**Kick-off memo: bottle filling cell**

Our automation workshop will build twelve filling cells a year for the group's household-cleaner plants. Each cell fills bottles of washing-up liquid for a capper that needs a steady flow. The plants' own fitters will maintain it. This is a premium machine: uptime and spares matter more than price.

**Output**
- At least 65 bottles a minute, 500 ml each, within 1%, two shifts a day.
- No foam over the neck, and no drips on open necks.
- The bottle is flat oval PET, 88 x 52 mm and 209 mm high. Its neck is 27 mm outside and 25 mm inside. If it needs a carrier, the line can take carriers onward and bring them back.
- Later bottles may have necks leaning up to 10° across the line. The cell should adapt by program.

**Connections**
- Bottles enter and leave at the right-hand end, on two lanes 300 mm apart, 985 mm above the floor.
- Product of up to 500 mPa·s arrives at the rear left, at 3 bar, on a 2 in hygienic clamp. Pipework must be rated for 6 bar.
- Supplies are 400 V three-phase, 7.5 kW at most, and air at 6 bar.

**Space**
- At most 4.2 m long, 2.5 m deep and 2.8 m high with the doors shut.
- At most 1,500 kg.

**Safety and upkeep**
- No reach to moving parts with the doors shut (ISO 13857), and motion stopped before a hand arrives through an opened door (ISO 13855).
- Loss of air must stop the flow.
- Every motor and gear unit must be a catalogue item that fitters can change on site. We will not depend on one machine maker's spares.
- Floors are wet and detergent splashes. Daily wipe-down is with neutral cleaner.

Choice of processes and suppliers is open.

# The design

**1. Follow the bottles, eight at a time**

Stopping eight bottles under fixed nozzles is simpler. At a chain speed of 179 mm/s, though, moving up eight places takes 8 x 127 / 179 = 5.7 s. With 2.4 s of filling that gives about 59 a minute, and the capper gets bursts. A faster stop-start chain would slop full, open bottles.

So the chain never stops, and the head travels 571.5 mm with it in 3.2 s. Lifting and returning take another 3.2 s. Eight nozzles then give 8 x 60 / 6.4 = 75 a minute; six would give 56. The nozzles are fully down for 2.4 s, and 500 ml at 230 ml/s needs 2.2 s.

**2. An arm behind the line**

The head must travel, dive 45 mm, lift 50 mm and tip. A gantry needs fewer drives, but it puts long linear guides in the splash zone. A six-axis arm has sealed rotary joints and leaves the approach angle to the program. While it fills, its wrist is 165 mm behind the necks.

A bought robot would save much work, but it ties the plants to one maker's spares. We therefore build the arm from catalogue servo motors and reducers.

The arm stands 896 mm behind the filling lane. Its links are 600 and 650 mm, with 150 mm of shoulder offset.

**3. What each axis carries**

The head is estimated at 27 kg, with 12 kg more for liquid and hose drag. I place all 39 kg on the nozzle row. The worst lever is at the start of the stroke for J2 and J4, and near its middle for J3 and J5.

| Axis | Needed | Rated |
|---|---|---|
| J1 | about 40 N m: 45 kg m² x 0.9 rad/s² on the return | 380 N m |
| J2 | about 430 N m: 39 kg at 0.80 m, plus forearm, wrist and elbow fittings | 1,000 N m |
| J3 | about 440 N m: 39 kg at 0.82 m, plus the same | 500 N m |
| J4 | 26 N m: 39 kg at 67 mm | 118 N m |
| J5 | 63 N m: 39 kg at 165 mm | 89 N m |
| J6 | about 5 N m to keep the head parallel to the line on the return | 71 N m |

J3 is the tightest. The dive adds about a tenth, which is short-time load. The output bearings also take tilt: about 600 N m at J1 (39 kg at 0.95 m, plus the arm itself), 300 N m at J4 (39 kg at 0.61 m, plus forearm and wrist) and 63 N m at J6. All are to be confirmed against the supplier's ratings.

The upper arm is about 120 x 72 mm at its waist, with 8 mm walls. Taken as a box, 440 N m over 85 cm³ is 5 MPa; sideways bending and rounded corners still leave it under 15 MPa. Stiffness matters more than strength here.

**4. Pucks that set the pitch**

An oval bottle can turn and jam in a queue, so each rides in an acetal puck 126.8 mm long and 80 mm wide. Touching pucks put the necks at the nozzles' 127 mm pitch, which is five chain links. Over seven gaps the error is 1.4 mm.

The lanes are 300 mm apart, so the bend has a 150 mm radius. The guides are 84 mm apart. A square-cornered puck would need 198 mm of radius outside and has 192 mm. With round ends it keeps about 2 mm of play.

A stopper cylinder holds the queue back by one place in every nine. The capper therefore gets eight bottles, then a gap of 0.7 s; the buyer has yet to say whether that is steady enough. The 16-tooth drive sprocket can pull 100 N m / 65 mm = 1,500 N; chain, pucks and queue need roughly 200 N. The chain has no take-up: its slack hangs behind the drive, and links come out as it wears.

**5. Nozzles that fail shut**

The nozzle is 19 mm across in a 25 mm neck, so it has 3 mm a side. An acetal cup reaches the neck first and centres it.

A poppet with an O-ring closes the tip from inside. The cylinder's 30 N spring and 24 N from the product at 3 bar (81 mm² x 0.3 MPa) shut it. Air lifts it with 128 N.

On the return the head tips 12°, which moves the tips 33 mm behind the necks' centre line. The return must be a straight-line move: moving joint by joint would bow the path about 50 mm forward, back over the necks. The model's cycle gives only the two ends so far; the straight path between them must still be programmed. A lift-out tray lies under the whole stroke.

**6. Meters on the frame, hoses on the arm**

Each nozzle has its own Coriolis meter, so flow differences between hoses don't set the dose. Eight meters weigh 37 kg, nearly the arm's whole load, so they stand on the frame.

The price is up to about 3 m of moving hose after each meter. At 500 mPa·s and 230 ml/s, a 19 mm bore loses about 1.1 bar over that length. I estimate as much again in the narrow ring round the nozzle's stem. That leaves 0.8 bar for meter and fittings, so the thickest product may fill more slowly.

The hoses pass a bushed guide on the upper arm and a bulkhead on the elbow, then arch to the head. They restrict the arm to a zone over the line, which the safety relay watches. Motor leads rise through the hollow first axis, loop outside to the elbow in a sleeve, and continue through the hollow fourth and fifth axes.

The 76.2 x 1.6 mm header sees 0.6 x 76.2 / 3.2 = 14 MPa at 6 bar.

**7. Guard and cabinet**

Polycarbonate panes 7.9 mm thick stand in 40 mm aluminium profiles. Four front doors reach the conveyor and head; a side door reaches the arm. Each has a coded switch with a spring bolt, which the safety relay draws only when arm and chain stand still; fitters wait a moment at the door. With the mains off, a key frees the bolt through a hole in the pane. The side door, where a person can step in, has an escape pull inside.

The walls are 2,200 mm high, because the head works up to 1.6 m high and about 330 mm from the left wall. With walls of 2,050 mm, ISO 13857 would ask for 600 mm there. At 2,200 mm it asks for none up to 1.8 m, and for 400 mm above that, where only the elbow's hose shelf and valves reach, over the middle of the cell.

The cabinet fills a gap in the right-hand wall, so its door opens from outside the guard. Its roof is only 2,005 mm high, which calls for 600 mm; the head stays over 1,100 mm from that wall.

**Making, at twelve cells a year**

- **Arm links and base:** A356 sand castings, heat-treated to T6, with milled seats. Patterns suit this number; dies don't. Cored links need draft and seats that stand proud.
- **Motor adapters:** turned 6061, with pilots that centre motor and reducer.
- **Arm covers:** powder-printed PA12, with no tooling.
- **Base, stand and pedestal:** sawn and welded 304 tube. The pedestal's top plate is ground flat for the arm.
- **Decks, beams, bend hood, cabinet and console:** laser-cut 304 sheet, folded where needed.
- **Nozzles and product pipes:** turned and sawn 316, welded or clamped.
- **Pucks:** milled acetal; 576 a year don't justify a mould.
- **Guard:** sawn and drilled 6063 profiles, routed panes.
- **Bought:** motors, reducers, chain, corner discs, meters, air cylinders, controls, hinges and switches.

**Assembly and service**

1. Weld the base, pedestal and stand; fit the feet.
2. Set up the lower guard, posts and console.
3. Lay the pipes and meters, then build the conveyor.
4. Build the arm on the bench, lower it onto two locating pins and fix it with four M16 screws.
5. Fit the leak-tested head and lower in the wired cabinet.
6. Slide in the remaining panes, then close the top frame. It waits until now because arm and cabinet enter from above.
7. Load pucks, screw the hood over the bend, hang doors, and lay hoses and cables.

J2, J3, J4 and J6 each come out as a cartridge of motor, adapter and reducer, once the joint has been parted. Parting a joint, or taking out the braked motor of J2, J3 or J5, frees the arm beyond it with its 27 kg head, so each plant's first cell must come with a service stand to carry both beforehand. Where it stands between pedestal and conveyor, and how it grips forearm and head, has still to be worked out. The J1 motor is drawn down into a 220 mm opening and taken out through the window behind the base's sockets, which is awkward; its reducer comes out only with the arm lifted off.

**Check against the brief**

| Target | Verdict |
|---|---|
| 65 a minute | To be tested: 75 by timing, perhaps fewer with the thickest product |
| Steady flow to the capper | Open: the buyer must accept the 0.7 s gap after every eight bottles, or a short queue beyond the cell must even it out |
| 500 ml within 1% | To be tested: 5 ml is less than 1% of the volume in each hose run |
| No foam over | To be tested: the tips stay 20 mm above the full level, so product falls into the bottle |
| No drips on necks | To be tested, once the straight return is programmed |
| Necks leaning 10° | To be tested with hoses on; the return already tips 12° one way |
| Lanes | Met: 300 mm apart, 985 mm high, both at the right |
| Product inlet, 6 bar | Clamp met; pressure to be tested, 14 MPa in the header |
| 7.5 kW | To be tested: the motors' ratings add up to 7.0 kW, plus about 0.5 kW at 24 V and losses, but they never all work at full power together |
| Size | Met: 3.75 x 2.20 x 2.62 m, over hood, controls and beacon |
| 1,500 kg | Estimated 1,340 kg; to be weighed |
| Reach, doors shut | **Missed** at the doors' feet, as the next row tells; otherwise met: the left arches are 156 mm wide and the head comes within about 300 mm, so one hood closes them and the chain's bend all round; tunnels would be too short, as the lanes turn after 80 mm. The right arches are 120 mm wide and over 1,100 mm from the head, where 850 mm is enough. The drive lies outside the guard too, and its shroud has a floor under the chain's slack. The guard has no roof, but its 2,200 mm walls are high enough |
| Stop before a hand arrives | **Missed** at the doors' feet, which only a 40 N magnet holds: a pull that frees it also twists the pane open there, by roughly 250 mm, so each door needs a second bolt at its foot. Elsewhere met by locks: at 1.6 m/s, 175 mm to the front lane allows 0.11 s and about 330 mm from the side door to the head 0.2 s, while the relay gives the drives 0.5 s. So all five doors stay locked until arm and chain stand still |
| Flow stops without air | To be tested: springs shut the nozzles and the inlet valve, but each nozzle's 54 N must also overcome the friction of its seals |
| Catalogue drives, changed on site | Catalogue items throughout. Changing them on site is **missed** until the service stand is worked out, and then to be tested, above all J1's |
| Two shifts | Hose life to be tested, at about 9,000 strokes a day; reducer life to be worked out from the loads, J3's first |
| Wet floor, splashes | Stainless base and product pipes, sealed joints; sealing to be tested, and the screwed polycarbonate panes with product and cleaner |
| Cost | Not costed |

The model that follows still lacks the service stand, the bolts at the doors' feet and the straight path of the return. Please don't hand over any cell without the last two, nor a plant's first cell without the stand.

design.py (build123d, millimetres) builds the pieces and their assembly, and ends with product, the parts list, where each made piece names the folder of its shop programs. Part 1 of 6:

FILE: design.py
"""Robotic tracking bottle filler: a six-axis arm carries eight nozzles along a U-shaped puck conveyor inside a guarded cell."""

import functools
import math
from bisect import bisect
from collections import namedtuple
from contextlib import contextmanager
from itertools import accumulate

from build123d import *


# ---------------------------------------------------------------- sizes: base and guard
LENGTH, WIDTH, HEIGHT = 3000, 2050, 2200  # so high that nobody reaches the head over the walls
DECK, DECK_T = 260, 3.04
PLATE_T, SPLICE_T, NUT_PLATE_T = 4.76, 6.35, 9.53
EDGE_BREAK, HAND_HOLE = 0.3, 50  # on the cut edges of panels that a hand meets
SKIRT_H, SKIRT_W, SKIRT_WALL = 127, 76.2, 3
FRAME_TOP = DECK - DECK_T
SKIRT_Z = FRAME_TOP - SKIRT_H
TUBE, JOIST_H = 50.8, 101.6
FOOT_INSET, PAD_D, PAD_H, SLEEVE_H = SKIRT_W / 2, 116, 22, 45
FOOT_X, FOOT_Y = (FOOT_INSET, LENGTH / 2, LENGTH - FOOT_INSET), (FOOT_INSET, WIDTH / 2, WIDTH - FOOT_INSET)
PROFILE, HOLLOW, GROOVE_W, GROOVE_D, PANE_T = 40, (7, 17.5), 8.4, 14, 7.94
SILL_TOP, RAIL_Z = DECK + PROFILE, HEIGHT - PROFILE
POST_H = RAIL_Z - SILL_TOP
BAY = 1225
FRONT_POSTS = (1.5 * PROFILE + BAY, 2.5 * PROFILE + 2 * BAY)
TIE_X = FRONT_POSTS[0] - 16
LEFT_POSTS, REAR_POSTS = (670, 1395), (690, 1360, 2030)
RIGHT_POSTS = (120, 930, 1770)
SILL_SCREWS_X, SILL_SCREWS_Y = (550, 1500, 2450), (400, 1025, 1650)
DOOR_GAP, DOOR_H = 3, 1850
EDGE_LAP, EDGE_WALL, EDGE_BOND, FINGER_ROOM = 25, 2, 1, 20
DOOR_W, SIDE_DOOR_W = BAY / 2 - 2 * DOOR_GAP - EDGE_BOND, LEFT_POSTS[1] - LEFT_POSTS[0] - PROFILE - 2 * DOOR_GAP - EDGE_BOND - EDGE_WALL
DOOR_MID = (SILL_TOP + RAIL_Z) / 2
HINGES, STAGGERED = (-793, -315, 315, 793), (-738, -260, 260, 738)
PANE_SCREWS, PANE_SCREW_IN = (-700, -190, 255, 700), 5  # through post and pane
HINGE_W, HINGE_H, HINGE_T, HINGE_HOLES, HINGE_AXIS = 72, 50, 7, (21.5, 15), 9
SWITCH_L, SWITCH_H, SWITCH_D, SWITCH_BACK = 120, 40, 24, 72
SWITCH_GRIP, SWITCH_KEY = 34, 42  # under its screws' heads, and from its middle to the sockets of its key
ARCH_W, ARCH_TOP, ARCH_SILLS = 156, 1258, (890, 800)
BEND_HOOD, BEND_TABS = ((-391, 14), (PROFILE + 2, LEFT_POSTS[0] - PROFILE / 2 - 2), (868, 1275)), (990, 1240)  # the tabs miss the side door's hinges and the panes' screws

# ---------------------------------------------------------------- sizes: console and cabinet
CONSOLE_X, CONSOLE_D, SKIN = FRONT_POSTS[1] + PROFILE / 2, 100, 1.9
CONSOLE_W = LENGTH - CONSOLE_X
SCREEN_W, SCREEN_H, SCREEN_Z = 328, 274, 1574
BUTTON_PITCH, BUTTON_ROWS, BUTTON_HOLE = 100, (1410, 1350), 22.3
HOOD_H, BEACON_D, BEACON_POLE, BEACON_TIER = 31.75, 52, 135, 64
CABINET_X, CABINET_Y, CABINET_D, CABINET_W, CABINET_H = 2390, 950, 565, 800, 1745

# ---------------------------------------------------------------- sizes: conveyor
FRONT_RUN, BEND_R, BEND_X = 215, 150, -80
BEND_Y, REAR_RUN = FRONT_RUN + BEND_R, FRONT_RUN + 2 * BEND_R
CHAIN_TOP, CHAIN_W, CHAIN_PITCH, SLAT_T, SPINE_W, SPINE_H = 985, 82.5, 25.4, 4, 40, 12
PITCH = 5 * CHAIN_PITCH
TAB_W, TAB_T, SHOE_R, DISC_T, DISC_CLEAR = 7, 3.8, 50, 7, 990
BEAM_Z, BEAM_H, BEAM_GAP, BEAM_T, BEAM_LIP, BEAM_L, STRIP_T = 905, 73, 86, 2.66, 23, 1465, 3
BEAM_END = 2 * BEAM_L
SLOT_Z, SLOT_PITCH, SLOT_L, SLOTS, SPLICE, BEAM_SPLICE = 948, 104, 80, 14, 35, (20, 40)
GUIDE_Z, GUIDE_H, GUIDE_T, GUIDE_GAP, FACING_T = 1027, 25.4, 9.525, 84, 3
RAIL_GAP = GUIDE_GAP + 2 * FACING_T
BRACKET_X, BRACKET_REACH = (130, 780, 1695, 2440), 120
SPROCKET_TEETH, SHAFT_D = 16, 25.4
SPROCKET_R = CHAIN_PITCH / 2 / math.sin(math.pi / SPROCKET_TEETH)
IDLER_X, DRIVE_X, SHAFT_Z = 3050, 3270, CHAIN_TOP - SLAT_T - SPINE_H / 2 - SPROCKET_R
CHEEK_TIE = 120
BRACKETS = {FRONT_RUN: BRACKET_X, REAR_RUN: (*(x + 40 for x in BRACKET_X), DRIVE_X - CHEEK_TIE)}
STAND_TOP, STAND_Y, STAND_X, LEG_X = 820, (155, 495), (275, 2750), (275, 1475, 2475)
UPRIGHT_X, UPRIGHT_W, UPRIGHT_D = (288, 1550, 2737), 76.2, 38.1
PUCK_L, PUCK_W, PUCK_H, PUCK_FLOOR = PITCH - 0.2, 80, 75, 12  # pucks that touch space the necks as the nozzles are spaced
NECK_TOP, NECK_D, BOTTLE_L, BOTTLE_W = 1206, 27, 88, 52
QUEUE, BATCH, FIRST_NOZZLE = 28, 20, 362

# ---------------------------------------------------------------- sizes: pipework
PIPE_Y, HEADER_Z, HEADER_X, HEADER_D, FEED_D, PIPE_WALL = 770, 467, (904, 2080), 76.2, 50.8, 1.6
FEED_Z, FEED_X, FEED_END, RISER_X = HEADER_Z - (HEADER_D - FEED_D) / 2, 305, 2140, 664
METER_X = [first + 90 * k for first in (975, 1620) for k in range(4)]
METER_Z, METER_H = 545, 300
RACK_Y, RACK_Z, RACK_LEGS = 850, 555, (933, 1475, 2034)
PIPE_LEGS, LEG_SCREWS, SADDLE_H = ((630, PIPE_Y), (FEED_X, 965), (FEED_X, 1960)), 32, 10
OUTLET_AT, DRAIN_AT = Vector(1870, 575), Vector(1760, 575)  # of the fill tray, and in the deck

# ---------------------------------------------------------------- sizes: filling head
NOZZLES = 8
NOZZLE_X = [FIRST_NOZZLE + k * PITCH for k in range(NOZZLES)]
HEAD_X, HEAD_BACK = (NOZZLE_X[0] + NOZZLE_X[-1]) / 2, 165
TIP_Z, BLOCK_Z, BLOCK_H, BLOCK_W, CARRIER_T = 1224, 1310, 31.75, 57.15, 19.05
NOZZLE_D, NOZZLE_BORE, VALVE_D, VALVE_H, STEM_D = 19.05, 14, 36, 78, 6.35
INLET_Z, INLET_OUT, LANTERN_H, GUIDE_BACK = 1378, 85, 48, 60
VALVE_STROKE, CUP_STROKE, GATE_STROKE = 10, 70, 20

# ---------------------------------------------------------------- sizes: arm (X forward, Y to its left, Z up)
SHOULDER_OUT, SHOULDER_UP, UPPER_ARM, ELBOW_UP, FOREARM, WRIST = 150, 440, 600, 110, 650, 165
HEADING, FOOT_HEADING = -114, -90
ARM_X = HEAD_X - (SHOULDER_OUT + FOREARM) * math.cos(math.radians(HEADING))
ARM_Y = REAR_RUN + HEAD_BACK - (SHOULDER_OUT + FOREARM) * math.sin(math.radians(HEADING))
PEDESTAL, PEDESTAL_STOCK, PEDESTAL_T = (620, 520), 19.05, 18.6
ARM_Z = DECK + JOIST_H + PEDESTAL_T
FLANGE_Z = ARM_Z + SHOULDER_UP + UPPER_ARM + ELBOW_UP - WRIST
PLINTH = [(side - 20 - TUBE) / 2 for side in PEDESTAL]
JOIST_X = (450, ARM_X - PLINTH[0], 1000, ARM_X + PLINTH[0], 2000, 2500)  # under the deck's seams and the pedestal's ends
SERVICE_D = 220  # room under the first axis's motor, to draw it out of its reducer
BASE_H, BASE_FOOT, BASE_BOLTS, BASE_FOOT_T = 190, 360, 300, 22
SPOT_FACE_D, SPOT_FACE_DEPTH, FOOT_WASHER_T = 33, 2, 3  # under the screws of the arm's foot
WALL, DRAFT, SPIGOT, PILOT, LEAD_IN = 8, 1.5, 6, 3, 0.8
GAUGE_D, GAUGE_DEPTH, GAUGE_BACK, DOWEL_L = 5, 7, 6.5, {5: 12, 6: 20, 8: 20, 10: 30}
DOWEL_SLIP, KEY_PLAY, KEY_TOP = 0.03, 0.12, 0.3  # a pair of pins slips into holes reamed so much over; room beside and over a key in a clamp hub
PULLEY_TEETH, BELT_PITCH, BELT_W, BELT_SPAN = 32, 5, 15, 220
CHEEK_IN, CHEEK_OUT, ELBOW_TOP = -80, -122, 196
BULKHEAD_X, BULKHEAD_Z, HOSE_D = 230, (290, 342), 24

# AC servo motors with brake and absolute encoder: square flange, pilot, bolt circle, screw, shaft, length, bore
Motor = namedtuple("Motor", "frame pilot pcd screw shaft length hollow watts torque grams")
SERVO_400 = Motor(60, 50, 70, 5, 14, 110, 0, 400, 1.27, 1700)
SERVO_750 = Motor(80, 70, 90, 6, 28, 140, 20, 750, 2.39, 3300)
SERVO_1000 = Motor(80, 70, 90, 6, 19, 150, 0, 1000, 3.18, 3700)
SERVO_1200 = Motor(80, 70, 90, 6, 19, 170, 0, 1200, 3.82, 4200)
SERVO_2500 = Motor(100, 95, 115, 8, 19, 215, 0, 2500, 7.96, 7900)
MOTOR_FLANGE, MOTOR_SHAFT = 8, 30

# Reducers: rated torque, flange (diameter, thickness, bolt circle, screws, thread), body, depth under and height over the seat,
# output (diameter, bolt circle, screws, thread), cable bore, offset of the input, adapter (thickness, spigot), mass, dowel (radius, diameter)
Drive = namedtuple("Drive", "kind ratio rated motor od flange pcd count screw body sunk rise out out_pcd out_count out_screw hollow offset adapter bore grams dowel")
J1 = Drive("hollow cycloidal reducer", 150, 980, SERVO_1000, 266, 24, 246, 8, 10, 210, 5, 72, 150, 120, 6, 10, 36, 60, 16, 220, 17000, (60, 8))
J2 = Drive("cycloidal reducer", 161, 1000, SERVO_2500, 189, 20, 170, 12, 8, 150, 5, 70, 130, 100, 12, 10, 0, 0, 16, 140, 11000, (50, 8))
J3 = Drive("cycloidal reducer", 164, 500, SERVO_1200, 159, 19, 143, 12, 6, 128, 5, 62, 105, 80, 12, 8, 0, 0, 14, 116, 6300, (40, 6))
J4 = Drive("hollow strain wave reducer 32 with cable sleeve", 80, 118, SERVO_750, 147, 11, 132, 12, 5, 115, 5, 52, 97, 72, 12, 5, 20, 0, 14, 116, 4300, (36, 5))
J5 = Drive("hollow strain wave reducer 32 with cable sleeve", 100, 137, SERVO_400, 147, 11, 132, 12, 5, 115, 32, 25, 97, 72, 12, 5, 20, 0, 0, 115, 4300, (36, 5))
J6 = Drive("strain wave reducer 25", 80, 82, SERVO_400, 107, 10, 96, 6, 5, 84, 5, 38, 70, 36, 6, 6, 0, 0, 14, 82, 1500, (28, 5))
HUB_Y, HUB_WALL, ROOT_X, COUPLING_T = -174, 16, 226, 20

# ---------------------------------------------------------------- materials and finishes
# The castings are A356-T6: a heat treater solution treats, quenches and ages them before they are milled
SS304, SS316, EXTRUDED, ALU, CAST_ALU, POM = "stainless steel 304", "stainless steel 316", "aluminium 6063-T6", "aluminium 6061-T6", "aluminium A356", "acetal (POM)"
BRUSHED, SATIN, WHITE, BLACK, WHITE_PLASTIC = "stainless steel", "aluminium", "white paint", "black plastic", "white plastic"

# ---------------------------------------------------------------- features
X, Y, Z = Vector(1, 0, 0), Vector(0, 1, 0), Vector(0, 0, 1)
ON_FLOOR = (Align.CENTER, Align.CENTER, Align.MIN)
COARSE = {3: 0.5, 4: 0.7, 5: 0.8, 6: 1, 8: 1.25, 10: 1.5, 12: 1.75, 16: 2, 24: 3}
CLEARANCE = {3: 3.4, 4: 4.5, 5: 5.5, 6: 6.6, 8: 9, 10: 11, 12: 13.5, 16: 17.5}
HEAD_D = {3: 5.5, 4: 7, 5: 8.5, 6: 10, 8: 13, 10: 16, 12: 18, 16: 24}
RIVET_NUTS = {4: (6, 10, 4.5), 5: (7, 12, 5.5), 6: (9, 14, 6.5)}  # hole, length, thread
Drilling = namedtuple("Drilling", "at along d depth tap tap_depth pitch kind")
Thread = namedtuple("Thread", "male d pitch start end")
Groove = namedtuple("Groove", "d ball depth")
Profile = namedtuple("Profile", "points")
Stock = namedtuple("Stock", "section start end mitres")
Route = namedtuple("Route", "section corners radius")
Blank = namedtuple("Blank", "part")
pieces, makers, recorded = {}, {}, []


def register(make, name, entry):
    """Builds the piece once, and keeps its stock, holes and threads in .features for the programs."""

    @functools.cache
    @functools.wraps(make)
    def built():
        recorded.clear()
        part = make()
        built.features = list(recorded)
        return part

    pieces[name], makers[name] = entry, built
    return built


def title(make):
    return make.__name__[5:].replace("_", " ").capitalize()


def made(material, finish=BRUSHED, **more):
    return lambda make: register(make, title(make), {"folder": make.__name__[5:], "material": material, "finish": finish, **more})


def bought(article, material, finish, grams=None, **more):
    return lambda make: register(make, title(make), {"bought": article, "material": material, "finish": finish, **({"grams": grams} if grams else {}), **more})


def standard(article, **more):
    return lambda make: register(make, title(make), {"bought": article, **more})


def block(x0, x1, y0, y1, z0, z1, mode=Mode.ADD):
    with Locations((min(x0, x1), min(y0, y1), min(z0, z1))):
        Box(abs(x1 - x0), abs(y1 - y0), abs(z1 - z0), align=Align.MIN, mode=mode)


def pins(points, along, d, length, mode=Mode.ADD):
    with Locations(*[Plane(point, z_dir=along).location for point in points]):
        Cylinder(d / 2, length, align=ON_FLOOR, mode=mode)


def drill(points, along, d, depth, kind="through"):
    """Plain holes: "through", "blind", "flat" for a counterbore, "reamed", or "dowel" and "gauge" for blind reamed ones."""
    pins(points, along, d, depth, Mode.SUBTRACT)
    recorded.extend(Drilling(Vector(point), Vector(along), d, depth, 0, 0, 0, kind) for point in points)


def countersink(points, along, size, depth):
    """For ISO 10642 heads whose tops lie at the points, a little under the face."""
    drill([Vector(p) - along * 2 for p in points], along, CLEARANCE[size], depth + 2, "countersunk")
    with Locations(*[Plane(Vector(p) - along * 2, z_dir=along).location for p in points]):
        Cone(1.12 * size + 2, 1.12 * size - 4, 6, align=ON_FLOOR, mode=Mode.SUBTRACT)


def thread(male, d, start, end, pitch=None):
    recorded.append(Thread(male, d, pitch or COARSE[d], Vector(start), Vector(end)))


def tap(points, along, d, depth, through=False, pitch=None, walls=None):
    """Tapped holes; a blind one is drilled three pitches deeper than its thread. In a hollow section, walls are the depths that hold metal."""
    pitch = pitch or COARSE[d]
    core, drilled = round(d - pitch + 0.01, 1), depth + (0 if through else 3 * pitch)
    pins(points, along, d, depth, Mode.SUBTRACT)
    if not through:
        pins(points, along, core, drilled, Mode.SUBTRACT)
    for point in points:
        recorded.append(Drilling(Vector(point), Vector(along), core, drilled, d, depth, pitch, "through" if through else "blind"))
        for span in walls or [(0, depth)]:
            thread(False, d, *(Vector(point) + Vector(along) * s for s in span), pitch)


def lead_in(plane, d):
    """Chamfers the mouth of a bore that lies on the plane."""
    with Locations(plane.offset(-LEAD_IN).location):
        Cone(d / 2, d / 2 + LEAD_IN + 0.2, LEAD_IN + 0.2, align=ON_FLOOR, mode=Mode.SUBTRACT)


def gauge_hole(plane, r, angle, z):
    """Each axis has one on either side; a gauge with two pins lines them up, and gives the axis its zero"""
    mouth, middle = bolt_circle(2 * r + 4, 1, z, plane, angle)[0], plane.from_local_coords((0, 0, z))
    drill([mouth], (middle - mouth).normalized(), GAUGE_D, GAUGE_DEPTH + 2, "gauge")


def rivet_holes(points, along, size, t):
    """Sheet and tube walls are too thin to tap: they take rivet nuts."""
    drill(points, along, RIVET_NUTS[size][0], t)


def bolt_circle(pcd, count, z=0, plane=Plane.XY, first=None):
    turns = [math.radians((180 / count if first is None else first) + 360 * k / count) for k in range(count)]
    return [plane.from_local_coords((pcd / 2 * math.cos(a), pcd / 2 * math.sin(a), z)) for a in turns]


def grid(xs, ys, zs):
    return [Vector(x, y, z) for x in xs for y in ys for z in zs]


def turned(*points, edge=0.0):
    """Revolves a profile of (radius, z) about Z. With edge, every square outer corner gets that chamfer, but for the steps inside a bore."""
    corners = [Vector(p) for p in points]
    sense = sum(a.cross(b).Z for a, b in zip(corners, corners[1:] + corners[:1]))
    profile = []
    for a, b, c in zip(corners[-1:] + corners, corners, corners[1:] + corners[:1]):
        back, on = a - b, c - b
        square = abs(back.dot(on)) < 1e-6 and on.cross(back).Z * sense > 0
        hidden = (c.Y - a.Y) * sense < 0 and min(p.Y for p in corners) < b.Y < max(p.Y for p in corners)
        if edge and square and not hidden and b.X > 0 and min(back.length, on.length) > 2.5 * edge:
            profile += [b + back.normalized() * edge, b + on.normalized() * edge]
        else:
            profile.append(b)
    profile = [(round(p.X, 4), round(p.Y, 4)) for p in profile]
    with BuildSketch(Plane.XZ) as outline:
        Polygon(*(profile if sense > 0 else profile[::-1]), align=None)
    revolve(outline.sketch, Axis.Z)
    recorded.append(Profile(profile))


def cross_section(section):
    """The sketch of a stock section."""
    with BuildSketch() as cut:
        if section["type"] in ("round", "tube"):
            Circle(section["d"] / 2)
            if "wall" in section:
                Circle(section["d"] / 2 - section["wall"], mode=Mode.SUBTRACT)
        elif section["type"] == "rect":
            Rectangle(section["w"], section["h"])
        elif section["type"] == "box":
            RectangleRounded(section["w"], section["h"], section["r"])
            RectangleRounded(section["w"] - 2 * section["wall"], section["h"] - 2 * section["wall"], section["r"] - section["wall"], mode=Mode.SUBTRACT)
        else:
            Polygon(*section["outline"], align=None)
            for room in section["holes"]:
                Polygon(*room, align=None, mode=Mode.SUBTRACT)
    return cut.sketch


def box_tube(w, h, wall):
    return {"type": "box", "w": w, "h": h, "wall": wall, "r": 1.5 * wall}


def pipe(d, wall=PIPE_WALL):
    return {"type": "tube", "d": d, "wall": wall}


def sawn(section, start, end, mitres=(0, 0)):
    """A length of stock along Z; a mitre leans its cut about Y."""
    spare = 100 if any(mitres) else 0
    extrude(Pos(0, 0, start - spare) * cross_section(section), end - start + 2 * spare, dir=Z)
    if spare:
        for z, angle, keep in zip((start, end), mitres, (Keep.TOP, Keep.BOTTOM)):
            split(bisect_by=Plane((0, 0, z), z_dir=(-math.sin(math.radians(angle)), 0, math.cos(math.radians(angle)))), keep=keep)
    recorded.append(Stock(section, start, end, mitres))


def bent(section, corners, radius):
    """Tube or bar bent round the corners of a flat path."""
    corners = [Vector(c) for c in corners]
    edges, here = [], corners[0]
    for a, b, c in zip(corners, corners[1:], corners[2:]):
        into, out = (b - a).normalized(), (c - b).normalized()
        cut = radius * math.tan(math.radians(into.get_angle(out)) / 2)
        if (b - into * cut - here).length > 1e-6:
            edges.append(Edge.make_line(here, b - into * cut))
        here = b + out * cut
        edges.append(Edge.make_tangent_arc(b - into * cut, into, here))
    edges.append(Edge.make_line(here, corners[-1]))
    heading, turn = (corners[1] - corners[0]).normalized(), corners[2] - corners[1]
    sweep(Plane(corners[0], x_dir=turn - heading * turn.dot(heading), z_dir=heading) * cross_section(section), Wire(edges))
    recorded.append(Route(section, corners, radius))


def folded(corners, t):
    """The section of a sheet folded round the corners of its middle line, with an inside radius of one thickness."""
    with BuildSketch() as strip:
        with BuildLine() as middle:
            FilletPolyline(*corners, radius=1.5 * t)
        line = middle.wire()
        sides = [line.offset_2d(t / 2, side=side, closed=False) for side in (Side.LEFT, Side.RIGHT)]
        ends = [[min((w @ 0, w @ 1), key=lambda p: (p - Vector(c)).length) for w in sides] for c in (corners[0], corners[-1])]
        make_face([*sides[0].edges(), *sides[1].edges(), *(Edge.make_line(*pair) for pair in ends)])
    return strip.sketch


def break_edges(sheet, t):
    """Breaks the outline and the cut-outs of a sheet t thick on both faces; round holes that a hand can't enter stay square, for what seats in them."""
    recorded.append(Blank(sheet.part))
    rims = [face for face in sheet.faces() if any(abs(edge.length - t) < 0.05 for edge in face.edges()) and not any(edge.is_closed and edge.radius < HAND_HOLE / 2 for edge in face.edges())]
    chamfer([edge for face in rims for edge in face.edges() if abs(edge.length - t) > 0.05], EDGE_BREAK)


def pan(w, d, h, t):
    """A sheet w by d on z = 0, with four flanges folded up to h; its corners are relieved."""
    for plane, across, along in ((Plane.XZ, w, d), (Plane.YZ, d, w)):
        half = across / 2 - t / 2
        extrude(plane * folded([(-half, h), (-half, t / 2), (half, t / 2), (half, h)], t), along / 2 - 2 * t - 0.5, both=True)


# ---------------------------------------------------------------- lofted bodies
def section_at(x, y0, y1, z0, z1, n, mid, slope):
    """The outline across X at x: y0 to y1 wide at height mid, z0 to z1 high; n is 2 for an ellipse and 6 for nearly square."""
    y, half, edges = (y0 + y1) / 2, (y1 - y0) / 2, []
    for high in (z1 - mid, z0 - mid):
        lean = min(slope * abs(high), 0.6 * half)
        turns = [k * math.pi / 200 for k in range(201)]
        rise = [abs(math.sin(t)) ** (2 / n) if 0 < k < 200 else 0 for k, t in enumerate(turns)]
        fine = [Vector(x, y + (half - lean * r) * math.copysign(abs(math.cos(t)) ** (2 / n), math.cos(t)), mid + high * r) for t, r in zip(turns, rise)]
        run = [0, *accumulate((b - a).length for a, b in zip(fine, fine[1:]))]
        spots = [(bisect(run, s := run[-1] * k / 12) - 1, s) for k in range(1, 12)]
        points = [fine[0], *(fine[i] + (fine[i + 1] - fine[i]) * ((s - run[i]) / (run[i + 1] - run[i])) for i, s in spots), fine[-1]]
        ways = [Vector(0, -lean, way * high).normalized() * (run[-1] / 12) for way in (1, -1)]
        edges.append(Edge.make_spline(points, ways, parameters=list(range(13)), scale=False))
    return Wire(edges)


def rounded_end(row, depth, how):
    """Rows that close an end over depth: a "dome", or a barrel about "y" or "z"."""
    x, y0, y1, z0, z1, n, mid = row
    y, out = (y0 + y1) / 2, []
    for f in (0.12, 0.2, 0.3, 0.4, 0.5, 0.6, 0.7, 0.8, 0.87, 0.93, 0.97, 0.99, 1):
        fy, fz = {"dome": (f, f), "y": (1, f), "z": (f, 1 - (1 - f) ** 4 * 1.3)}[how]
        out.append((x + depth * (1 - math.sqrt(1 - f * f)), y + (y0 - y) * fy, y + (y1 - y) * fy, mid + (z0 - mid) * fz, mid + (z1 - mid) * fz, n, mid))
    return out


def even_rows(rows):
    """Rows at even steps, on curves that pass through the given ones and never overshoot them."""
    steps = [math.hypot(b[0] - a[0], max(abs(v - u) for u, v in zip(a[1:5], b[1:5]))) for a, b in zip(rows, rows[1:])]
    rates = [[(v - u) / h for u, v in zip(a, b)] for a, b, h in zip(rows, rows[1:], steps)]
    slopes = [rates[0], *([2 * p * q / (p + q) if p * q > 0 else 0 for p, q in zip(a, b)] for a, b in zip(rates, rates[1:])), rates[-1]]
    out, count = [], min(max(round(sum(steps) / 20), 18), 36)
    for i in range(count):
        s, k = i * sum(steps) / (count - 1), 0
        while k < len(steps) - 1 and s > steps[k]:
            s, k = s - steps[k], k + 1
        t, h = s / steps[k], steps[k]
        out.append([(1 + 2 * t) * (1 - t) ** 2 * a + t * (1 - t) ** 2 * h * p + t * t * (3 - 2 * t) * b + t * t * (t - 1) * h * q for a, b, p, q in zip(rows[k], rows[k + 1], slopes[k], slopes[k + 1])])
    return out


Skin = namedtuple("Skin", "rows mid start end at")


@functools.cache
def lofted(skin, wall=0):
    """A smooth solid through the skin's rows (x, y0, y1, z0, z1, fullness), drafted both ways from its parting; with wall, the room inside."""
    rows = [(*row, skin.mid) for row in skin.rows]
    if wall:
        near = [(rows[max(k - 1, 0)], rows[min(k + 1, len(rows) - 1)]) for k in range(len(rows))]
        rows = [(r[0], *(r[i] + wall * math.hypot(1, (b[i] - a[i]) / (b[0] - a[0])) * (1 if i % 2 else -1) for i in range(1, 5)), *r[5:]) for r, (a, b) in zip(rows, near)]
    for way, how in ((1, skin.start), (-1, skin.end)):
        first, *rest = rows[::way]
        first = (first[0] + way * wall * bool(how), *first[1:])
        rows = ((rounded_end(first, way * (how[0] - wall), how[1]) if how else [first]) + rest)[::way]
    rows = even_rows(rows)
    near = [(rows[max(k - 1, 0)], rows[min(k + 1, len(rows) - 1)]) for k in range(len(rows))]
    steep = [min(math.hypot(1, max(abs(b[1] - a[1]), abs(b[2] - a[2])) / (b[0] - a[0])), 4) for a, b in near]
    return Solid.make_loft([skin.at * section_at(*r, math.tan(math.radians(DRAFT)) * s) for r, s in zip(rows, steep)])


# ---------------------------------------------------------------- screws
def screw_shape(kind, d, length):
    """ISO 4762 cap screw, ISO 7380 button head, ISO 10642 countersunk or ISO 4026 set screw, with its hexagon socket."""
    key = {3: 2.5, 4: 3, 5: 4, 6: 5, 8: 6, 10: 8, 12: 10, 16: 14}[d] if kind == "Cap" else {4: 2.5, 5: 3, 6: 4, 8: 5}[d] if kind != "Set" else d / 2
    shank, tip = d / 2, [(0, -length), (0.4 * d, -length), (d / 2, 0.1 * d - length)]
    head = {"Cap": [(HEAD_D[d] / 2, 0), (HEAD_D[d] / 2, 0.9 * d), (HEAD_D[d] / 2 - 0.1 * d, d)], "Button": [(0.875 * d, 0), (0.875 * d, 0.12 * d), (0.68 * d, 0.38 * d), (0.42 * d, 0.55 * d)], "Countersunk": [(1.12 * d, 0)], "Set": []}[kind]
    top = head[-1][1] if head else 0
    with BuildPart() as screw:
        turned(*tip, (shank, -0.62 * d * (kind == "Countersunk")), *head, (0, top))
        with BuildSketch(Plane.XY.offset(top)):
            RegularPolygon(key / 2, 6, major_radius=False)
        extrude(amount=-0.4 * d, mode=Mode.SUBTRACT)
    return screw.part


def screw_name(kind, d, length):
    """Joint screws are of class 12.9, all others A2-70. Every thread on the arm and the head is set with threadlocker."""
    name = f"{kind} screw M{d}x{length}"
    if name not in pieces:
        standard = {"Cap": "ISO4762", "Joint": "ISO4762", "Button": "ISO7380", "Countersunk": "ISO10642", "Set": "ISO4026"}[kind]
        register(lambda: screw_shape(kind.replace("Joint", "Cap"), d, length), name, {"bought": f"{standard} M{d}x{length}", "finish": "blackened steel" if kind == "Joint" else BRUSHED})
    return name


def dowel_shape(d):
    with BuildPart() as dowel:
        turned((0, 0), (d / 2 + 0.005, 0), (d / 2 + 0.005, DOWEL_L[d]), (0, DOWEL_L[d]), edge=0.6)  # m6
    return dowel.part


def diamond_shape(d):
    """An m6 shank, a neck, and a g6 head that keeps two lands along Y, so that it leaves its hole free along X"""
    shank, head, neck, land, top = d / 2 + 0.005, d / 2 - 0.005, 0.4 * d, d / 6, DOWEL_L[d]
    with BuildPart() as pin:
        turned((0, 0), (shank - 0.6, 0), (shank, 0.6), (shank, top / 2 - 1), (neck, top / 2 - 1), (neck, top / 2), (head, top / 2), (head, top - 1.5), (head - 0.6, top), (0, top))
        with BuildSketch(Plane.XY.offset(top / 2)):
            Circle(d)
            Polygon((neck, 0), (land, d / 2), (-land, d / 2), (-neck, 0), (-land, -d / 2), (land, -d / 2), align=None, mode=Mode.SUBTRACT)
        extrude(amount=top, mode=Mode.SUBTRACT)
    return pin.part


DOWELS = {6: "Middle dowel", 8: "Flange dowel", 10: "Base dowel"}
DIAMONDS = {5: "Small diamond pin", 6: "Middle diamond pin", 8: "Flange diamond pin", 10: "Base diamond pin"}
for size, name in DOWELS.items():
    register(functools.partial(dowel_shape, size), name, {"bought": f"ISO2338 {size}x{DOWEL_L[size]}"})
for size, name in DIAMONDS.items():
    register(functools.partial(diamond_shape, size), name, {"bought": f"diamond locating pin, straight, {size} x {DOWEL_L[size]}, shank m6, head g6, hardened", "material": "stainless steel 420", "finish": BRUSHED})


def rivet_nut(d):
    """Drawn before it is set, and without the thin head that sinks into the hole's edge"""
    hole, length, threaded = RIVET_NUTS[d]
    with BuildPart() as sleeve:
        turned((0.6 * d, 0), (hole / 2, 0), (hole / 2, -length), (d / 2, -length), (d / 2, threaded - length), (0.6 * d, threaded - length))
        thread(False, d, Z * (threaded - length), Z * -length)
    return sleeve.part


for size in RIVET_NUTS:
    register(functools.partial(rivet_nut, size), f"Rivet nut M{size}", {"bought": f"blind rivet nut M{size}, reduced head, stainless", "material": "stainless steel", "finish": BRUSHED})


# ---------------------------------------------------------------- arm: castings
# A seat is a boss with a machined face and bore; its plane lies on the face and looks outward.
# ring: the boss's thickness over the room; reach: how deep it is sunk in the link; pilot: (diameter, depth) of a recess;
# bolts: (circle, count, thread, True if tapped, False if spot-faced, None if countersunk); zero: the angle of its gauge hole;
# dowel: (radius, diameter) of the pin that clocks it; ringed: the screws' heads bear on a steel ring; threaded: the depth of its threads, where the reach doesn't set it
Seat = namedtuple("Seat", "plane boss ring reach bore pilot bolts zero dowel ringed threaded", defaults=(None, None, False, None))
Casting = namedtuple("Casting", "skin room seats pull")


def facing(origin, way):
    return Plane(origin, x_dir=Z if abs(way.X) > 0.5 else X, z_dir=way)


def cartridge_seat(drive, origin, way, reach):
    return Seat(facing(origin, way), drive.od + 3, 20, reach, drive.bore, None, (drive.pcd, drive.count, drive.screw, True), 0)


def hub_seat(drive, origin, way, boss, reach, bore, wall=HUB_WALL, zero=0):
    return Seat(facing(Vector(origin) + way * PILOT, way), boss, wall + PILOT + 2, reach, bore, (drive.out, PILOT), (drive.out_pcd, drive.out_count, drive.out_screw, False), zero, drive.dowel, drive.out_screw >= 8)


def window(origin, way, bore, reach):
    return Seat(facing(origin, way), bore + 26, 14, reach, bore, None, (bore + 13, 4, 4, True))


ALONG_Z, ALONG_X = Plane((0, 0, 0), x_dir=Z, z_dir=Y), Plane((0, 0, 0), x_dir=X, z_dir=-Y)
TURRET_Z = BASE_H + J1.adapter + J1.rise
J2_AT, J3_AT, J5_AT = Vector(SHOULDER_OUT, 0, SHOULDER_UP), Vector(0, 0, UPPER_ARM), Vector(FOREARM, 0, 0)
J4_SEAT = Vector(ROOT_X - COUPLING_T - J4.rise - J4.adapter, 0, ELBOW_UP)
J5_MOTOR_AT = Vector(FOREARM - BELT_SPAN, CHEEK_OUT, 0)
J6_SEAT = Vector(WRIST - COUPLING_T - J6.rise - J6.adapter, 0, 0)
FLANGE_GRIP = 12  # under the heads on the forearm's root
ARM_MID, ARM_OUTSIDE, TURRET_CROWN = -218, -262, 555

TURRET_SKIN = Skin(((TURRET_Z + 10, -82, 82, -82, 82, 2), (315, -82, 112, -81, 81, 2.2), (345, -74, 186, -78, 78, 2.8), (390, -42, 245, -74, 74, 3.5), (425, 0, 258, -73, 73, 4), (458, 34, 258, -72, 72, 4), (556, 42, 256, -72, 72, 4)), 0, None, (92, "z"), ALONG_Z)
TURRET = Casting(TURRET_SKIN, TURRET_SKIN, (
    Seat(facing((0, 0, TURRET_Z - PILOT), -Z).rotated((0, 0, FOOT_HEADING - HEADING)), 172, 28, 28, 44, (J1.out, PILOT), (J1.out_pcd, J1.out_count, J1.out_screw, True), 0, J1.dowel),
    cartridge_seat(J2, J2_AT + Y * (HUB_Y + J2.rise + J2.adapter), -Y, 78),
    window(J2_AT + Y * 88, Y, J2.bore, 78)), Y)

UPPER_SKIN = Skin(((-104, -104, 104, -254, -182, 4), (40, -99, 99, -254, -182, 4), (150, -72, 74, -256, -182, 3.5), (300, -58, 62, -256, -184, 3), (450, -60, 62, -255, -183, 3.5), (565, -83, 83, -254, -182, 4), (688, -88, 88, -254, -182, 4)), ARM_MID, (104, "z"), (88, "z"), ALONG_Z)
UPPER = Casting(UPPER_SKIN, UPPER_SKIN, (
    hub_seat(J2, Y * HUB_Y, Y, 152, 40, 50),
    hub_seat(J3, J3_AT + Y * HUB_Y, Y, 127, 40, 40),
    window(Y * ARM_OUTSIDE, -Y, 124, 36),
    window(J3_AT + Y * ARM_OUTSIDE, -Y, 100, 36)), -Y)
GUIDE_PAD = Seat(facing((0, HUB_Y + PILOT, 330), Y), 62, 0, 19, 0, None, (40, 2, 8, True))  # carries the hose guide
GUIDE_PAD_SCREWS = bolt_circle(*GUIDE_PAD.bolts[:2], 0, GUIDE_PAD.plane, 0)

ELBOW_SKIN = Skin(((-108, -96, 184, -73, 73, 3.5), (10, -100, 186, -74, 74, 3.5), (60, -70, 186, -74, 74, 3.2), (100, 6, 184, -73, 73, 2.5), (128, 38, 182, -72, 72, 2)), 0, (80, "z"), None, ALONG_X)
ELBOW = Casting(ELBOW_SKIN, ELBOW_SKIN, (
    cartridge_seat(J3, Y * (HUB_Y + J3.rise + J3.adapter), -Y, 88),
    cartridge_seat(J4, J4_SEAT, X, 20),
    window(Y * 84, Y, 124, 74),
    Seat(facing((20, 0, ELBOW_TOP), Z), 104, 20, 44, 50, None, (80, 4, 8, True))), Y)

FOREARM_ROWS = ((ROOT_X + 8, -52, 52, -52, 52, 2), (290, -52, 50, -50, 50, 2), (335, -92, 50, -54, 54, 2.8), (385, -115, 48, -57, 57, 4), (460, -116, 30, -57, 57, 4), (520, -116, -36, -58, 58, 4))
FOREARM_LINK = Casting(Skin((*FOREARM_ROWS, (575, -116, -82, -64, 64, 4), (FOREARM + 70, -116, -84, -70, 70, 4)), 0, None, (70, "y"), Plane.XY), Skin((*FOREARM_ROWS, (558, -116, -74, -62, 62, 4)), 0, None, None, Plane.XY), (
    Seat(facing(X * ROOT_X, -X), 148, 14, 14, 50, None, (130, 8, 6, None)),
    Seat(facing(J5_AT + Y * CHEEK_IN, Y), J5.od + 1, CHEEK_IN - CHEEK_OUT, CHEEK_IN - CHEEK_OUT, 60, (J5.body, J5.sunk + 1), (J5.pcd, J5.count, J5.screw, True), 270),
    Seat(facing(J5_MOTOR_AT, -Y), 108, 16, 40, 82, None, (94, 4, 4, True))), Z)

WRIST_SKIN = Skin(((-64, -52, 52, -58, 58, 3), (20, -52, 52, -58, 58, 3), (55, -51, 51, -54, 54, 2.4), (85, -50, 50, -50, 50, 2)), 0, (56, "dome"), None, Plane.XY)
WRIST_LINK = Casting(WRIST_SKIN, WRIST_SKIN, (
    hub_seat(J5, Y * (CHEEK_IN + J5.rise), -Y, 108, 46, 30, 10, 180),
    cartridge_seat(J6, J6_SEAT, X, 20)._replace(threaded=13),
    window(Y * 58, Y, 84, 46)), Z)


def roofed(solid, plane, height, pull):
    """Gives an end that lies along the pull its draft: a ridge at the parting, height above the plane."""
    for side in (1, -1):
        solid = solid.split(Plane(plane.origin + plane.z_dir * height, z_dir=plane.z_dir + pull * 0.02 * side), Keep.BOTTOM)
    return solid


def boss(seat, pull, depth, grow=0):
    """The seat's boss down to depth; one that points along the pull has draft."""
    lean = math.tan(math.radians(DRAFT)) * (abs(seat.plane.z_dir.dot(pull)) > 0.5)
    under, r = seat.plane.offset(-depth), seat.boss / 2 + grow
    body = Solid.make_cone(r + lean * depth, r, depth, under) if lean else Solid.make_cylinder(r, depth, under)
    return roofed(body, under.reverse(), 0, pull) if seat.bolts[3] is None and not grow else body


def belt_pad(depth):
    """The flat on the forearm's cheek that the motor plate and the belt cover lie on."""
    with BuildPart(mode=Mode.PRIVATE) as pad:
        with BuildSketch(facing(J5_MOTOR_AT, -Y)) as outline:
            Polygon((-54, 0), (-50, -52), (BELT_SPAN, -52), (BELT_SPAN, 52), (-50, 52), align=None)
            fillet(outline.vertices().group_by(Axis.X)[1], 18)
        extrude(amount=-depth)
    return pad.part


@functools.cache
def cast_outside(name):
    link = CASTINGS[name]
    skin = roofed(lofted(link.skin), Plane.XY, TURRET_CROWN, link.pull) if name == "turret" else lofted(link.skin)
    seats = (*link.seats, *([GUIDE_PAD] if name == "upper arm" else []))
    return skin.fuse(*[boss(seat, link.pull, seat.reach) for seat in seats], *([belt_pad(36)] if name == "forearm" else []))


@functools.cache
def cast_room(name):
    """The cored room: it stops at the ring of each seat, and opens out behind a wide bore and round screw heads."""
    link = CASTINGS[name]
    room = lofted(link.room, WALL).cut(*[boss(seat, link.pull, seat.ring, -2) for seat in link.seats])
    reliefs = []
    for seat in link.seats:
        pcd, _, size, tapped = seat.bolts
        d = seat.bore + 4 if tapped else pcd + HEAD_D[size] + 6
        if seat.reach > seat.ring + WALL and d > 60:
            reliefs.append(Solid.make_cylinder(d / 2, seat.reach - seat.ring - WALL, seat.plane.offset(WALL - seat.reach)))
    return room.fuse(*reliefs) if reliefs else room


def seat_thread(seat):
    size = seat.bolts[2]
    return seat.threaded or min(round(2.4 * size), math.floor(seat.reach - 3 * COARSE[size] - 6))


def ring_recess(seat):
    return seat.bolts[0] + HEAD_D[seat.bolts[2]] + 5


def machine_seat(seat):
    inward, centre = -seat.plane.z_dir, [seat.plane.origin]
    pins(centre, inward, seat.bore, seat.ring + 1, Mode.SUBTRACT)
    if seat.pilot:
        pins(centre, inward, *seat.pilot, Mode.SUBTRACT)
    lead_in(seat.plane, seat.pilot[0] if seat.pilot else seat.bore)
    pcd, count, size, tapped = seat.bolts
    sunk = seat.pilot[1] if seat.pilot and pcd < seat.pilot[0] else 0
    if tapped:
        tap(bolt_circle(pcd, count, -sunk, seat.plane), inward, size, seat_thread(seat))
    elif tapped is None:
        countersink(bolt_circle(pcd, count, -FLANGE_GRIP, seat.plane), -inward, size, FLANGE_GRIP)
    else:
        drill(bolt_circle(pcd, count, -sunk, seat.plane), inward, CLEARANCE[size], seat.ring - sunk)
        if seat.ringed:
            pins([seat.plane.offset(-seat.ring).origin], -inward, ring_recess(seat), 2, Mode.SUBTRACT)
        else:
            drill(bolt_circle(pcd, count, -seat.ring, seat.plane), -inward, HEAD_D[size] + 2, 2, "flat")
    if seat.dowel:
        r, d = seat.dowel
        depth, kind = (DOWEL_L[d] / 2 + 2, "dowel") if tapped else (seat.ring - sunk, "reamed")
        drill(bolt_circle(2 * r, 1, -sunk, seat.plane, 0), inward, d, depth, kind)
    if seat.zero is not None:
        gauge_hole(seat.plane, seat.boss / 2, seat.zero, -GAUGE_BACK)


def cast_link(name):
    link = CASTINGS[name]
    add(cast_outside(name))
    add(cast_room(name), mode=Mode.SUBTRACT)
    for seat in link.seats:
        machine_seat(seat)


CASTINGS = {"turret": TURRET, "upper arm": UPPER, "elbow": ELBOW, "forearm": FOREARM_LINK, "wrist": WRIST_LINK}
FOREARM_CABLE_X = 500
# The window behind the sockets' plate reaches the leads, and passes the first axis's motor
SOCKET_X, SOCKET_Z, SOCKET_PLATE, SOCKET_WINDOW, SOCKET_STOCK = -165, 91, (150, 122), (120, 96), 8
SOCKET = Plane((SOCKET_X, 0, SOCKET_Z), x_dir=Y, z_dir=-X)
SOCKET_PLATE_SCREWS, SOCKET_ROWS, SOCKET_LEDGE = grid((-68, 68), (-40, 40), [0]), (-26, 26), SOCKET_Z - SOCKET_PLATE[1] / 2 - 2
SOCKET_CUT, SOCKET_SCREWS = (86, 35), grid((-51.5, 51.5), (-16, 16), [0])  # bulkhead housing, size 16 B
BASE_DOWELS = [Vector(side * BASE_BOLTS / 2, side * -105) for side in (-1, 1)]
BELT_COVER_SCREWS = [J5_AT + Vector(x, CHEEK_OUT, z) for x, z in ((-165, 43), (-165, -43), (38, 30), (38, -30))]


def base_outside():
    """The bell of the base on its square foot, with the pad of the harness sockets."""
    with BuildPart(mode=Mode.PRIVATE) as bell:
        with BuildSketch():
            RectangleRounded(BASE_FOOT, BASE_FOOT, 40)
        extrude(amount=BASE_FOOT_T, taper=2)
        Cone(152, J1.od / 2 + 2, BASE_H, align=ON_FLOOR)
        fillet(bell.edges().filter_by(GeomType.CIRCLE).filter_by(lambda e: e.radius > 100).filter_by_position(Axis.Z, BASE_FOOT_T - 1, BASE_FOOT_T + 1), 12)
        with BuildSketch(Plane.XY.offset(BASE_FOOT_T - 2)):
            with Locations((SOCKET_X - SOCKET_STOCK + 35, 0)):
                RectangleRounded(70, SOCKET_PLATE[0] + 12, 6)
        extrude(amount=SOCKET_Z + SOCKET_PLATE[1] / 2 + 4 - BASE_FOOT_T, taper=DRAFT)
    return bell.part


@made(CAST_ALU, WHITE)
def make_arm_base():
    with BuildPart() as base:
        add(base_outside())
        Cone(141, 126, BASE_H - BASE_SEAT.ring, align=ON_FLOOR, mode=Mode.SUBTRACT)
        machine_seat(BASE_SEAT)
        corners = (-BASE_BOLTS / 2, BASE_BOLTS / 2)
        drill(grid(corners, corners, [BASE_FOOT_T]), -Z, CLEARANCE[16], BASE_FOOT_T)
        drill(grid(corners, corners, [BASE_FOOT_T]), -Z, SPOT_FACE_D, SPOT_FACE_DEPTH, "flat")
        drill([p + Z * BASE_FOOT_T for p in BASE_DOWELS], -Z, 10 + DOWEL_SLIP, BASE_FOOT_T, "reamed")
        block(SOCKET_X - 10, SOCKET_X, -90, 90, SOCKET_LEDGE, BASE_H, Mode.SUBTRACT)
        with BuildSketch(SOCKET):
            RectangleRounded(*SOCKET_WINDOW, 10)
        extrude(amount=-56, mode=Mode.SUBTRACT)
        tap([SOCKET.from_local_coords(p) for p in SOCKET_PLATE_SCREWS], X, 5, 13)
    return base.part


BASE_SEAT = cartridge_seat(J1, Z * BASE_H, Z, 28)._replace(ring=26)


@made(CAST_ALU, WHITE)
def make_turret():
    with BuildPart() as turret:
        cast_link("turret")
    return turret.part


@made(CAST_ALU, WHITE)
def make_upper_arm():
    with BuildPart() as arm:
        cast_link("upper arm")
        tap(GUIDE_PAD_SCREWS, -Y, GUIDE_PAD.bolts[2], 13)
    return arm.part


@made(CAST_ALU, WHITE)
def make_elbow_housing():
    with BuildPart() as elbow:
        cast_link("elbow")
    return elbow.part


@made(CAST_ALU, WHITE)
def make_forearm():
    with BuildPart() as arm:
        cast_link("forearm")
        tap(BELT_COVER_SCREWS[:2], Y, 4, 8)
        tap(BELT_COVER_SCREWS[2:], Y, 4, 9, through=True)
        drill([(FOREARM_CABLE_X, CHEEK_OUT, 0)], Y, 16, 20)  # way of the sixth axis's cable, between the belt's strands
    return arm.part


@made(CAST_ALU, WHITE)
def make_wrist_housing():
    with BuildPart() as wrist:
        cast_link("wrist")
    return wrist.part


# ---------------------------------------------------------------- arm: motors, reducers and covers
def servo_case(motor):
    """Flange face on z = 0; behind it the stator, the brake and the encoder, with the power and encoder plugs on one flat."""
    half, back = motor.frame / 2, -motor.length
    with BuildPart() as case:
        with BuildSketch():
            RectangleRounded(motor.frame, motor.frame, 6)
        extrude(amount=-MOTOR_FLANGE)
        for flats, end in ((half - 0.5, 0.58 * back), (half - 1.5, 0.85 * back)):
            with BuildSketch():
                RegularPolygon(flats, 8, major_radius=False, rotation=22.5)
            extrude(amount=end)
        pins([Z * PILOT], -Z, motor.pilot - 0.04, motor.length + PILOT)
        for z in (0.62 * back, 0.85 * back):
            block(-10, 10, half - 8, half + 9, z, z + 18)
        pins([Z * PILOT], -Z, motor.shaft + 0.1, PILOT + (motor.length if motor.hollow else MOTOR_SHAFT), Mode.SUBTRACT)
        pins(bolt_circle(motor.pcd, 4), -Z, CLEARANCE[motor.screw], MOTOR_FLANGE, Mode.SUBTRACT)
    return case.part


def key_on(d, z0, z1, play=0.0, top=0.0, mode=Mode.ADD):
    half = (5 if d <= 17 else 6 if d <= 22 else 8) / 2 + play  # DIN 6885
    block(d / 2 - 2, d / 2 + 2 + top, -half, half, z0, z1, mode)


def keyway(d, z0, z1):
    """In a clamp hub: the clamp carries the torque without play, and the key only backs it up"""
    key_on(d, z0, z1, KEY_PLAY, KEY_TOP, Mode.SUBTRACT)


def servo_shaft(motor):
    with BuildPart() as shaft:
        pins([Z * MOTOR_SHAFT], -Z, motor.shaft, MOTOR_SHAFT + (motor.length if motor.hollow else MOTOR_SHAFT - 0.05))
        chamfer(shaft.edges().sort_by(Axis.Z)[-1], LEAD_IN)
        key_on(motor.shaft, 8, MOTOR_SHAFT - 2)
        if motor.hollow:
            pins([Z * MOTOR_SHAFT], -Z, motor.hollow, MOTOR_SHAFT + motor.length, Mode.SUBTRACT)
    return shaft.part


def reducer_floor(drive):
    return MOTOR_SHAFT - SPIGOT - drive.adapter + 4 if drive.adapter else 12


def input_d(drive):
    return drive.motor.shaft + 12 if drive.adapter else 30


def keeper_screws(drive, z):
    """Two M4 hold reducer and adapter together on the bench; the first axis's lie flat on the base and need none."""
    return bolt_circle(drive.pcd, 2, z, first=60) if drive.adapter and not drive.offset else []


def key_hole(drive):
    """Height and thread of the plugged hole in an adapter, through which a key tightens the clamp hub."""
    return (drive.adapter - drive.sunk - 0.5) / 2, 6 if drive.adapter > 14 else 5

def reducer_case(drive):
    """Seat on z = 0, with the spigot below it; holds the output bearing and its lip seal."""
    floor, body, race = reducer_floor(drive), drive.body / 2 - (0.08 if drive.body > 200 else 0.02), drive.out / 2 + 0.05
    with BuildPart() as case:
        turned((0, -drive.sunk), (body, -drive.sunk), (body, 0), (drive.od / 2, 0), (drive.od / 2, drive.flange), (body, drive.flange), (body, drive.rise - 6), (race, drive.rise - 6), (race, floor), (0, floor), edge=0.5)
        pins(bolt_circle(drive.pcd, drive.count), Z, CLEARANCE[drive.screw], drive.flange, Mode.SUBTRACT)
        pins([(drive.offset, 0, floor)], -Z, input_d(drive) + 0.1, 60, Mode.SUBTRACT)
        if keeper_screws(drive, 0):
            pins(keeper_screws(drive, 0), Z, CLEARANCE[4], drive.flange, Mode.SUBTRACT)
        if drive.offset:
            pins([Z * floor], -Z, drive.hollow, 60, Mode.SUBTRACT)
            pins(bolt_circle(drive.out_pcd, drive.out_count, floor), -Z, 18, 60, Mode.SUBTRACT)
    return case.part


def reducer_output(drive):
    floor, bolts = reducer_floor(drive) + 0.05, bolt_circle(drive.out_pcd, drive.out_count, drive.rise)
    with BuildPart() as output:
        bore, sleeve = drive.hollow / 2, []
        if drive.hollow and not drive.offset:  # the sleeve keeps the cables off the spinning shaft
            end = -drive.adapter - SPIGOT - drive.motor.length - 2 if drive.adapter else CHEEK_OUT - CHEEK_IN - MOTOR_SHAFT - 0.5
            bore, sleeve = bore - 2, [(bore - 2, end), (bore - 0.5, end), (bore - 0.5, floor)]
        turned(*(sleeve or [(bore, floor)]), (drive.out / 2 - 0.02, floor), (drive.out / 2 - 0.02, drive.rise), (bore, drive.rise), edge=0.5)
        pins([(drive.dowel[0], 0, drive.rise)], -Z, drive.dowel[1], DOWEL_L[drive.dowel[1]] / 2 + 1, Mode.SUBTRACT)
        if drive.offset:
            pins(bolts, -Z, CLEARANCE[drive.out_screw], J1_GRIP, Mode.SUBTRACT)
            pins([p - Z * J1_GRIP for p in bolts], -Z, 18, drive.rise, Mode.SUBTRACT)
        else:
            tap(bolts, -Z, drive.out_screw, min(2.2 * drive.out_screw, drive.rise - floor), through=True)
    return output.part


def reducer_input(drive):
    """The input gear or wave generator, with its keyed clamp hub; the fifth axis's is a hollow shaft for a pulley."""
    top = reducer_floor(drive) - 0.1
    with BuildPart() as gear:
        if drive.adapter:
            pins([Z * top], -Z, input_d(drive), MOTOR_SHAFT - 3)
            pins([Z * top], -Z, drive.motor.shaft + 0.02, MOTOR_SHAFT, Mode.SUBTRACT)
            lead_in(Plane(Z * (top - MOTOR_SHAFT + 3), z_dir=-Z), drive.motor.shaft + 0.02)
            keyway(drive.motor.shaft, top - MOTOR_SHAFT, top)
            pins([(input_d(drive) / 2, 0, key_hole(drive)[0] - drive.adapter)], -X, 3.4, 2.5, Mode.SUBTRACT)  # the socket of its clamp screw
        else:
            end = CHEEK_OUT - CHEEK_IN - MOTOR_SHAFT
            turned((drive.hollow / 2, end), (input_d(drive) / 2, end), (input_d(drive) / 2, top), (drive.hollow / 2, top))
            key_on(input_d(drive), end + 2, end + 22)
    return gear.part


def motor_adapter(drive):
    """Spigots into the casting on z = 0; the motor bolts to its underside, the reducer sits in its recess."""
    motor, spigot, recess = drive.motor, drive.bore / 2 - 0.08, drive.adapter - drive.sunk - 0.5
    bore = (drive.hollow if drive.offset else motor.pilot) / 2
    with BuildPart() as adapter:
        turned((bore, -SPIGOT), (spigot, -SPIGOT), (spigot, 0), (drive.od / 2, 0), (drive.od / 2, drive.adapter), (drive.body / 2, drive.adapter), (drive.body / 2, recess), (bore, recess), edge=0.5)
        drill(bolt_circle(drive.pcd, drive.count, drive.adapter), -Z, CLEARANCE[drive.screw], drive.adapter)
        tap([p + X * drive.offset for p in bolt_circle(motor.pcd, 4, -SPIGOT)], Z, motor.screw, recess + SPIGOT, through=True)
        height, plug = key_hole(drive)
        drill([(drive.od / 2, 0, height)], -X, plug - COARSE[plug], drive.od / 2 - drive.offset - motor.pilot / 2 + 1)
        tap([(drive.od / 2, 0, height)], -X, plug, 8, through=True)
        if not drive.offset:
            tap(keeper_screws(drive, drive.adapter), -Z, 4, drive.adapter, through=True)
        else:
            pins([(drive.offset, 0, recess)], -Z, motor.pilot, drive.adapter + SPIGOT, Mode.SUBTRACT)
            drill([p for p in bolt_circle(drive.out_pcd, drive.out_count, recess) if p.X < drive.offset / 2], -Z, 18, recess + SPIGOT)
            pins([p for p in bolt_circle(drive.out_pcd, drive.out_count, recess) if p.X > drive.offset / 2], -Z, 18, recess + SPIGOT, Mode.SUBTRACT)
    return adapter.part


J1_GRIP = 30
AXES = {"J1": J1, "J2": J2, "J3": J3, "J4": J4, "J5": J5, "J6": J6}
for motor in (SERVO_400, SERVO_750, SERVO_1000, SERVO_1200, SERVO_2500):
    article = f"AC servo motor {motor.watts} W 400 V, {motor.torque} N m, 3000 rpm, {'hollow shaft, ' if motor.hollow else ''}24 V brake, absolute encoder"
    register(functools.partial(servo_case, motor), f"Servo {motor.watts} case", {"bought": article, "material": "aluminium", "finish": "black paint", "grams": motor.grams - 200})
    register(functools.partial(servo_shaft, motor), f"Servo {motor.watts} rotor", {"bought": article, "material": "steel", "finish": "steel"})
for axis, drive in AXES.items():
    article, share = f"{drive.kind}, {drive.ratio} to 1, {drive.rated} N m, sealed, with output bearing and keyed clamp hub", 0.52 if drive.adapter else 0.8
    for part, shape, mass in (("case", reducer_case, {"grams": round(share * drive.grams)}), ("output", reducer_output, {"grams": round((0.98 - share) * drive.grams)}), ("input", reducer_input, {})):
        register(functools.partial(shape, drive), f"{axis} reducer {part}", {"bought": article, "material": "steel", "finish": "blackened steel", **mass})


@made(ALU, SATIN)
def make_j1_adapter():
    return motor_adapter(J1)


@made(ALU, SATIN)
def make_j2_adapter():
    return motor_adapter(J2)


@made(ALU, SATIN)
def make_j3_adapter():
    return motor_adapter(J3)


@made(ALU, SATIN)
def make_j4_adapter():
    return motor_adapter(J4)


@made(ALU, SATIN)
def make_j6_adapter():
    return motor_adapter(J6)


@made(ALU, WHITE)
def make_forearm_coupling():
    root = FOREARM_LINK.seats[0]
    with BuildPart() as disc:
        turned((12, 0), (J4.out / 2, 0), (J4.out / 2, -PILOT), (root.boss / 2, -PILOT), (root.boss / 2, COUPLING_T), (root.bore / 2 - 0.02, COUPLING_T), (root.bore / 2 - 0.02, COUPLING_T + 4), (12, COUPLING_T + 4), edge=0.5)
        drill(bolt_circle(J4.out_pcd, J4.out_count, COUPLING_T), -Z, 10, 7, "flat")
        drill(bolt_circle(J4.out_pcd, J4.out_count, COUPLING_T - 7), -Z, CLEARANCE[J4.out_screw], COUPLING_T - 7)
        tap(bolt_circle(*root.bolts[:2], COUPLING_T), -Z, root.bolts[2], COUPLING_T + PILOT, through=True)
        drill([X * J4.dowel[0]], Z, J4.dowel[1], COUPLING_T, "reamed")
        gauge_hole(Plane.XY, root.boss / 2, 0, COUPLING_T / 2)
    return disc.part


def pressure_ring(seat):
    """Spreads the load of the hub's screws, whose heads would sink into the casting"""
    pcd, count, size, _ = seat.bolts
    with BuildPart() as ring:
        with BuildSketch():
            Circle(ring_recess(seat) / 2 - 0.5)
            Circle(pcd - ring_recess(seat) / 2 - 1.5, mode=Mode.SUBTRACT)
        extrude(amount=PLATE_T)
        drill(bolt_circle(pcd, count), Z, CLEARANCE[size], PLATE_T)
    return ring.part


@made("steel C45", "blackened steel")
def make_shoulder_ring():
    return pressure_ring(UPPER.seats[0])


@made("steel C45", "blackened steel")
def make_elbow_ring():
    return pressure_ring(UPPER.seats[1])


TOOL_PCD, TOOL_PILOT, TOOL_D = 80, 50, 100  # ISO 9409-1-80-6-M8


@made(SS304)
def make_tool_flange():
    with BuildPart() as flange:
        turned((0, 0), (J6.out / 2, 0), (J6.out / 2, -PILOT), (TOOL_D / 2, -PILOT), (TOOL_D / 2, COUPLING_T), (TOOL_PILOT / 2, COUPLING_T), (TOOL_PILOT / 2, COUPLING_T - 6), (0, COUPLING_T - 6), edge=0.5)
        drill(bolt_circle(J6.out_pcd, J6.out_count, COUPLING_T - 6), -Z, 11, 7, "flat")
        drill(bolt_circle(J6.out_pcd, J6.out_count, COUPLING_T - 13), -Z, CLEARANCE[J6.out_screw], COUPLING_T - 13)
        tap(bolt_circle(TOOL_PCD, 6, COUPLING_T), -Z, 8, COUPLING_T + PILOT, through=True)
        drill([(TOOL_PCD / 2, 0, COUPLING_T)], -Z, 8, COUPLING_T + PILOT, "reamed")
        drill([X * J6.dowel[0]], Z, J6.dowel[1], 8, "dowel")
        gauge_hole(Plane.XY, TOOL_D / 2, 180, COUPLING_T / 2)
    return flange.part


COVER_T, HARNESS_D, GLAND_HOLE, GLAND_H = 4, 21, 25.2, 30


def window_cover(seat, height, harness=False):
    """A domed cap over a window, with a lip that centres it."""
    r = seat.bore / 2
    with BuildPart() as cover:
        Cylinder(r + 1, height, align=ON_FLOOR)
        fillet(cover.edges().sort_by(Axis.Z)[-1], min(height - COVER_T - 1, 14))
        Cylinder(seat.boss / 2, COVER_T, align=ON_FLOOR)
        pins([(0, 0, 0)], -Z, seat.bore - 0.6, 3)
        with BuildPart(mode=Mode.SUBTRACT) as room:
            with Locations((0, 0, -3)):
                Cylinder(r - 2.5, height, align=ON_FLOOR)
            fillet(room.edges().sort_by(Axis.Z)[-1], min(height - COVER_T - 3, 11))
        pins(bolt_circle(*seat.bolts[:2]), Z, CLEARANCE[4], COVER_T, Mode.SUBTRACT)
        if harness:
            pins([Z * height], -Z, GLAND_HOLE + 0.2, 4, Mode.SUBTRACT)
    return cover.part


TURRET_CAP, ELBOW_CAP, LOW_CAP = 110, 50, 12


@made("PA12", BLACK)
def make_shoulder_motor_cap():
    return window_cover(TURRET.seats[2], TURRET_CAP, True)


@made("PA12", BLACK)
def make_shoulder_hub_cover():
    return window_cover(UPPER.seats[2], LOW_CAP)


@made("PA12", BLACK)
def make_elbow_hub_cover():
    return window_cover(UPPER.seats[3], LOW_CAP)


@made("PA12", BLACK)
def make_elbow_motor_cap():
    return window_cover(ELBOW.seats[2], ELBOW_CAP, True)


@made("PA12", WHITE_PLASTIC)
def make_wrist_cover():
    return window_cover(WRIST_LINK.seats[2], LOW_CAP)


BELT_COVER_L, BELT_COVER_H, BELT_COVER_X, MOTOR_PLATE_T, PULLEY_Z = 316, 60, 542, 6.35, 10.75
PULLEY_R = PULLEY_TEETH * BELT_PITCH / math.pi / 2 - 0.57
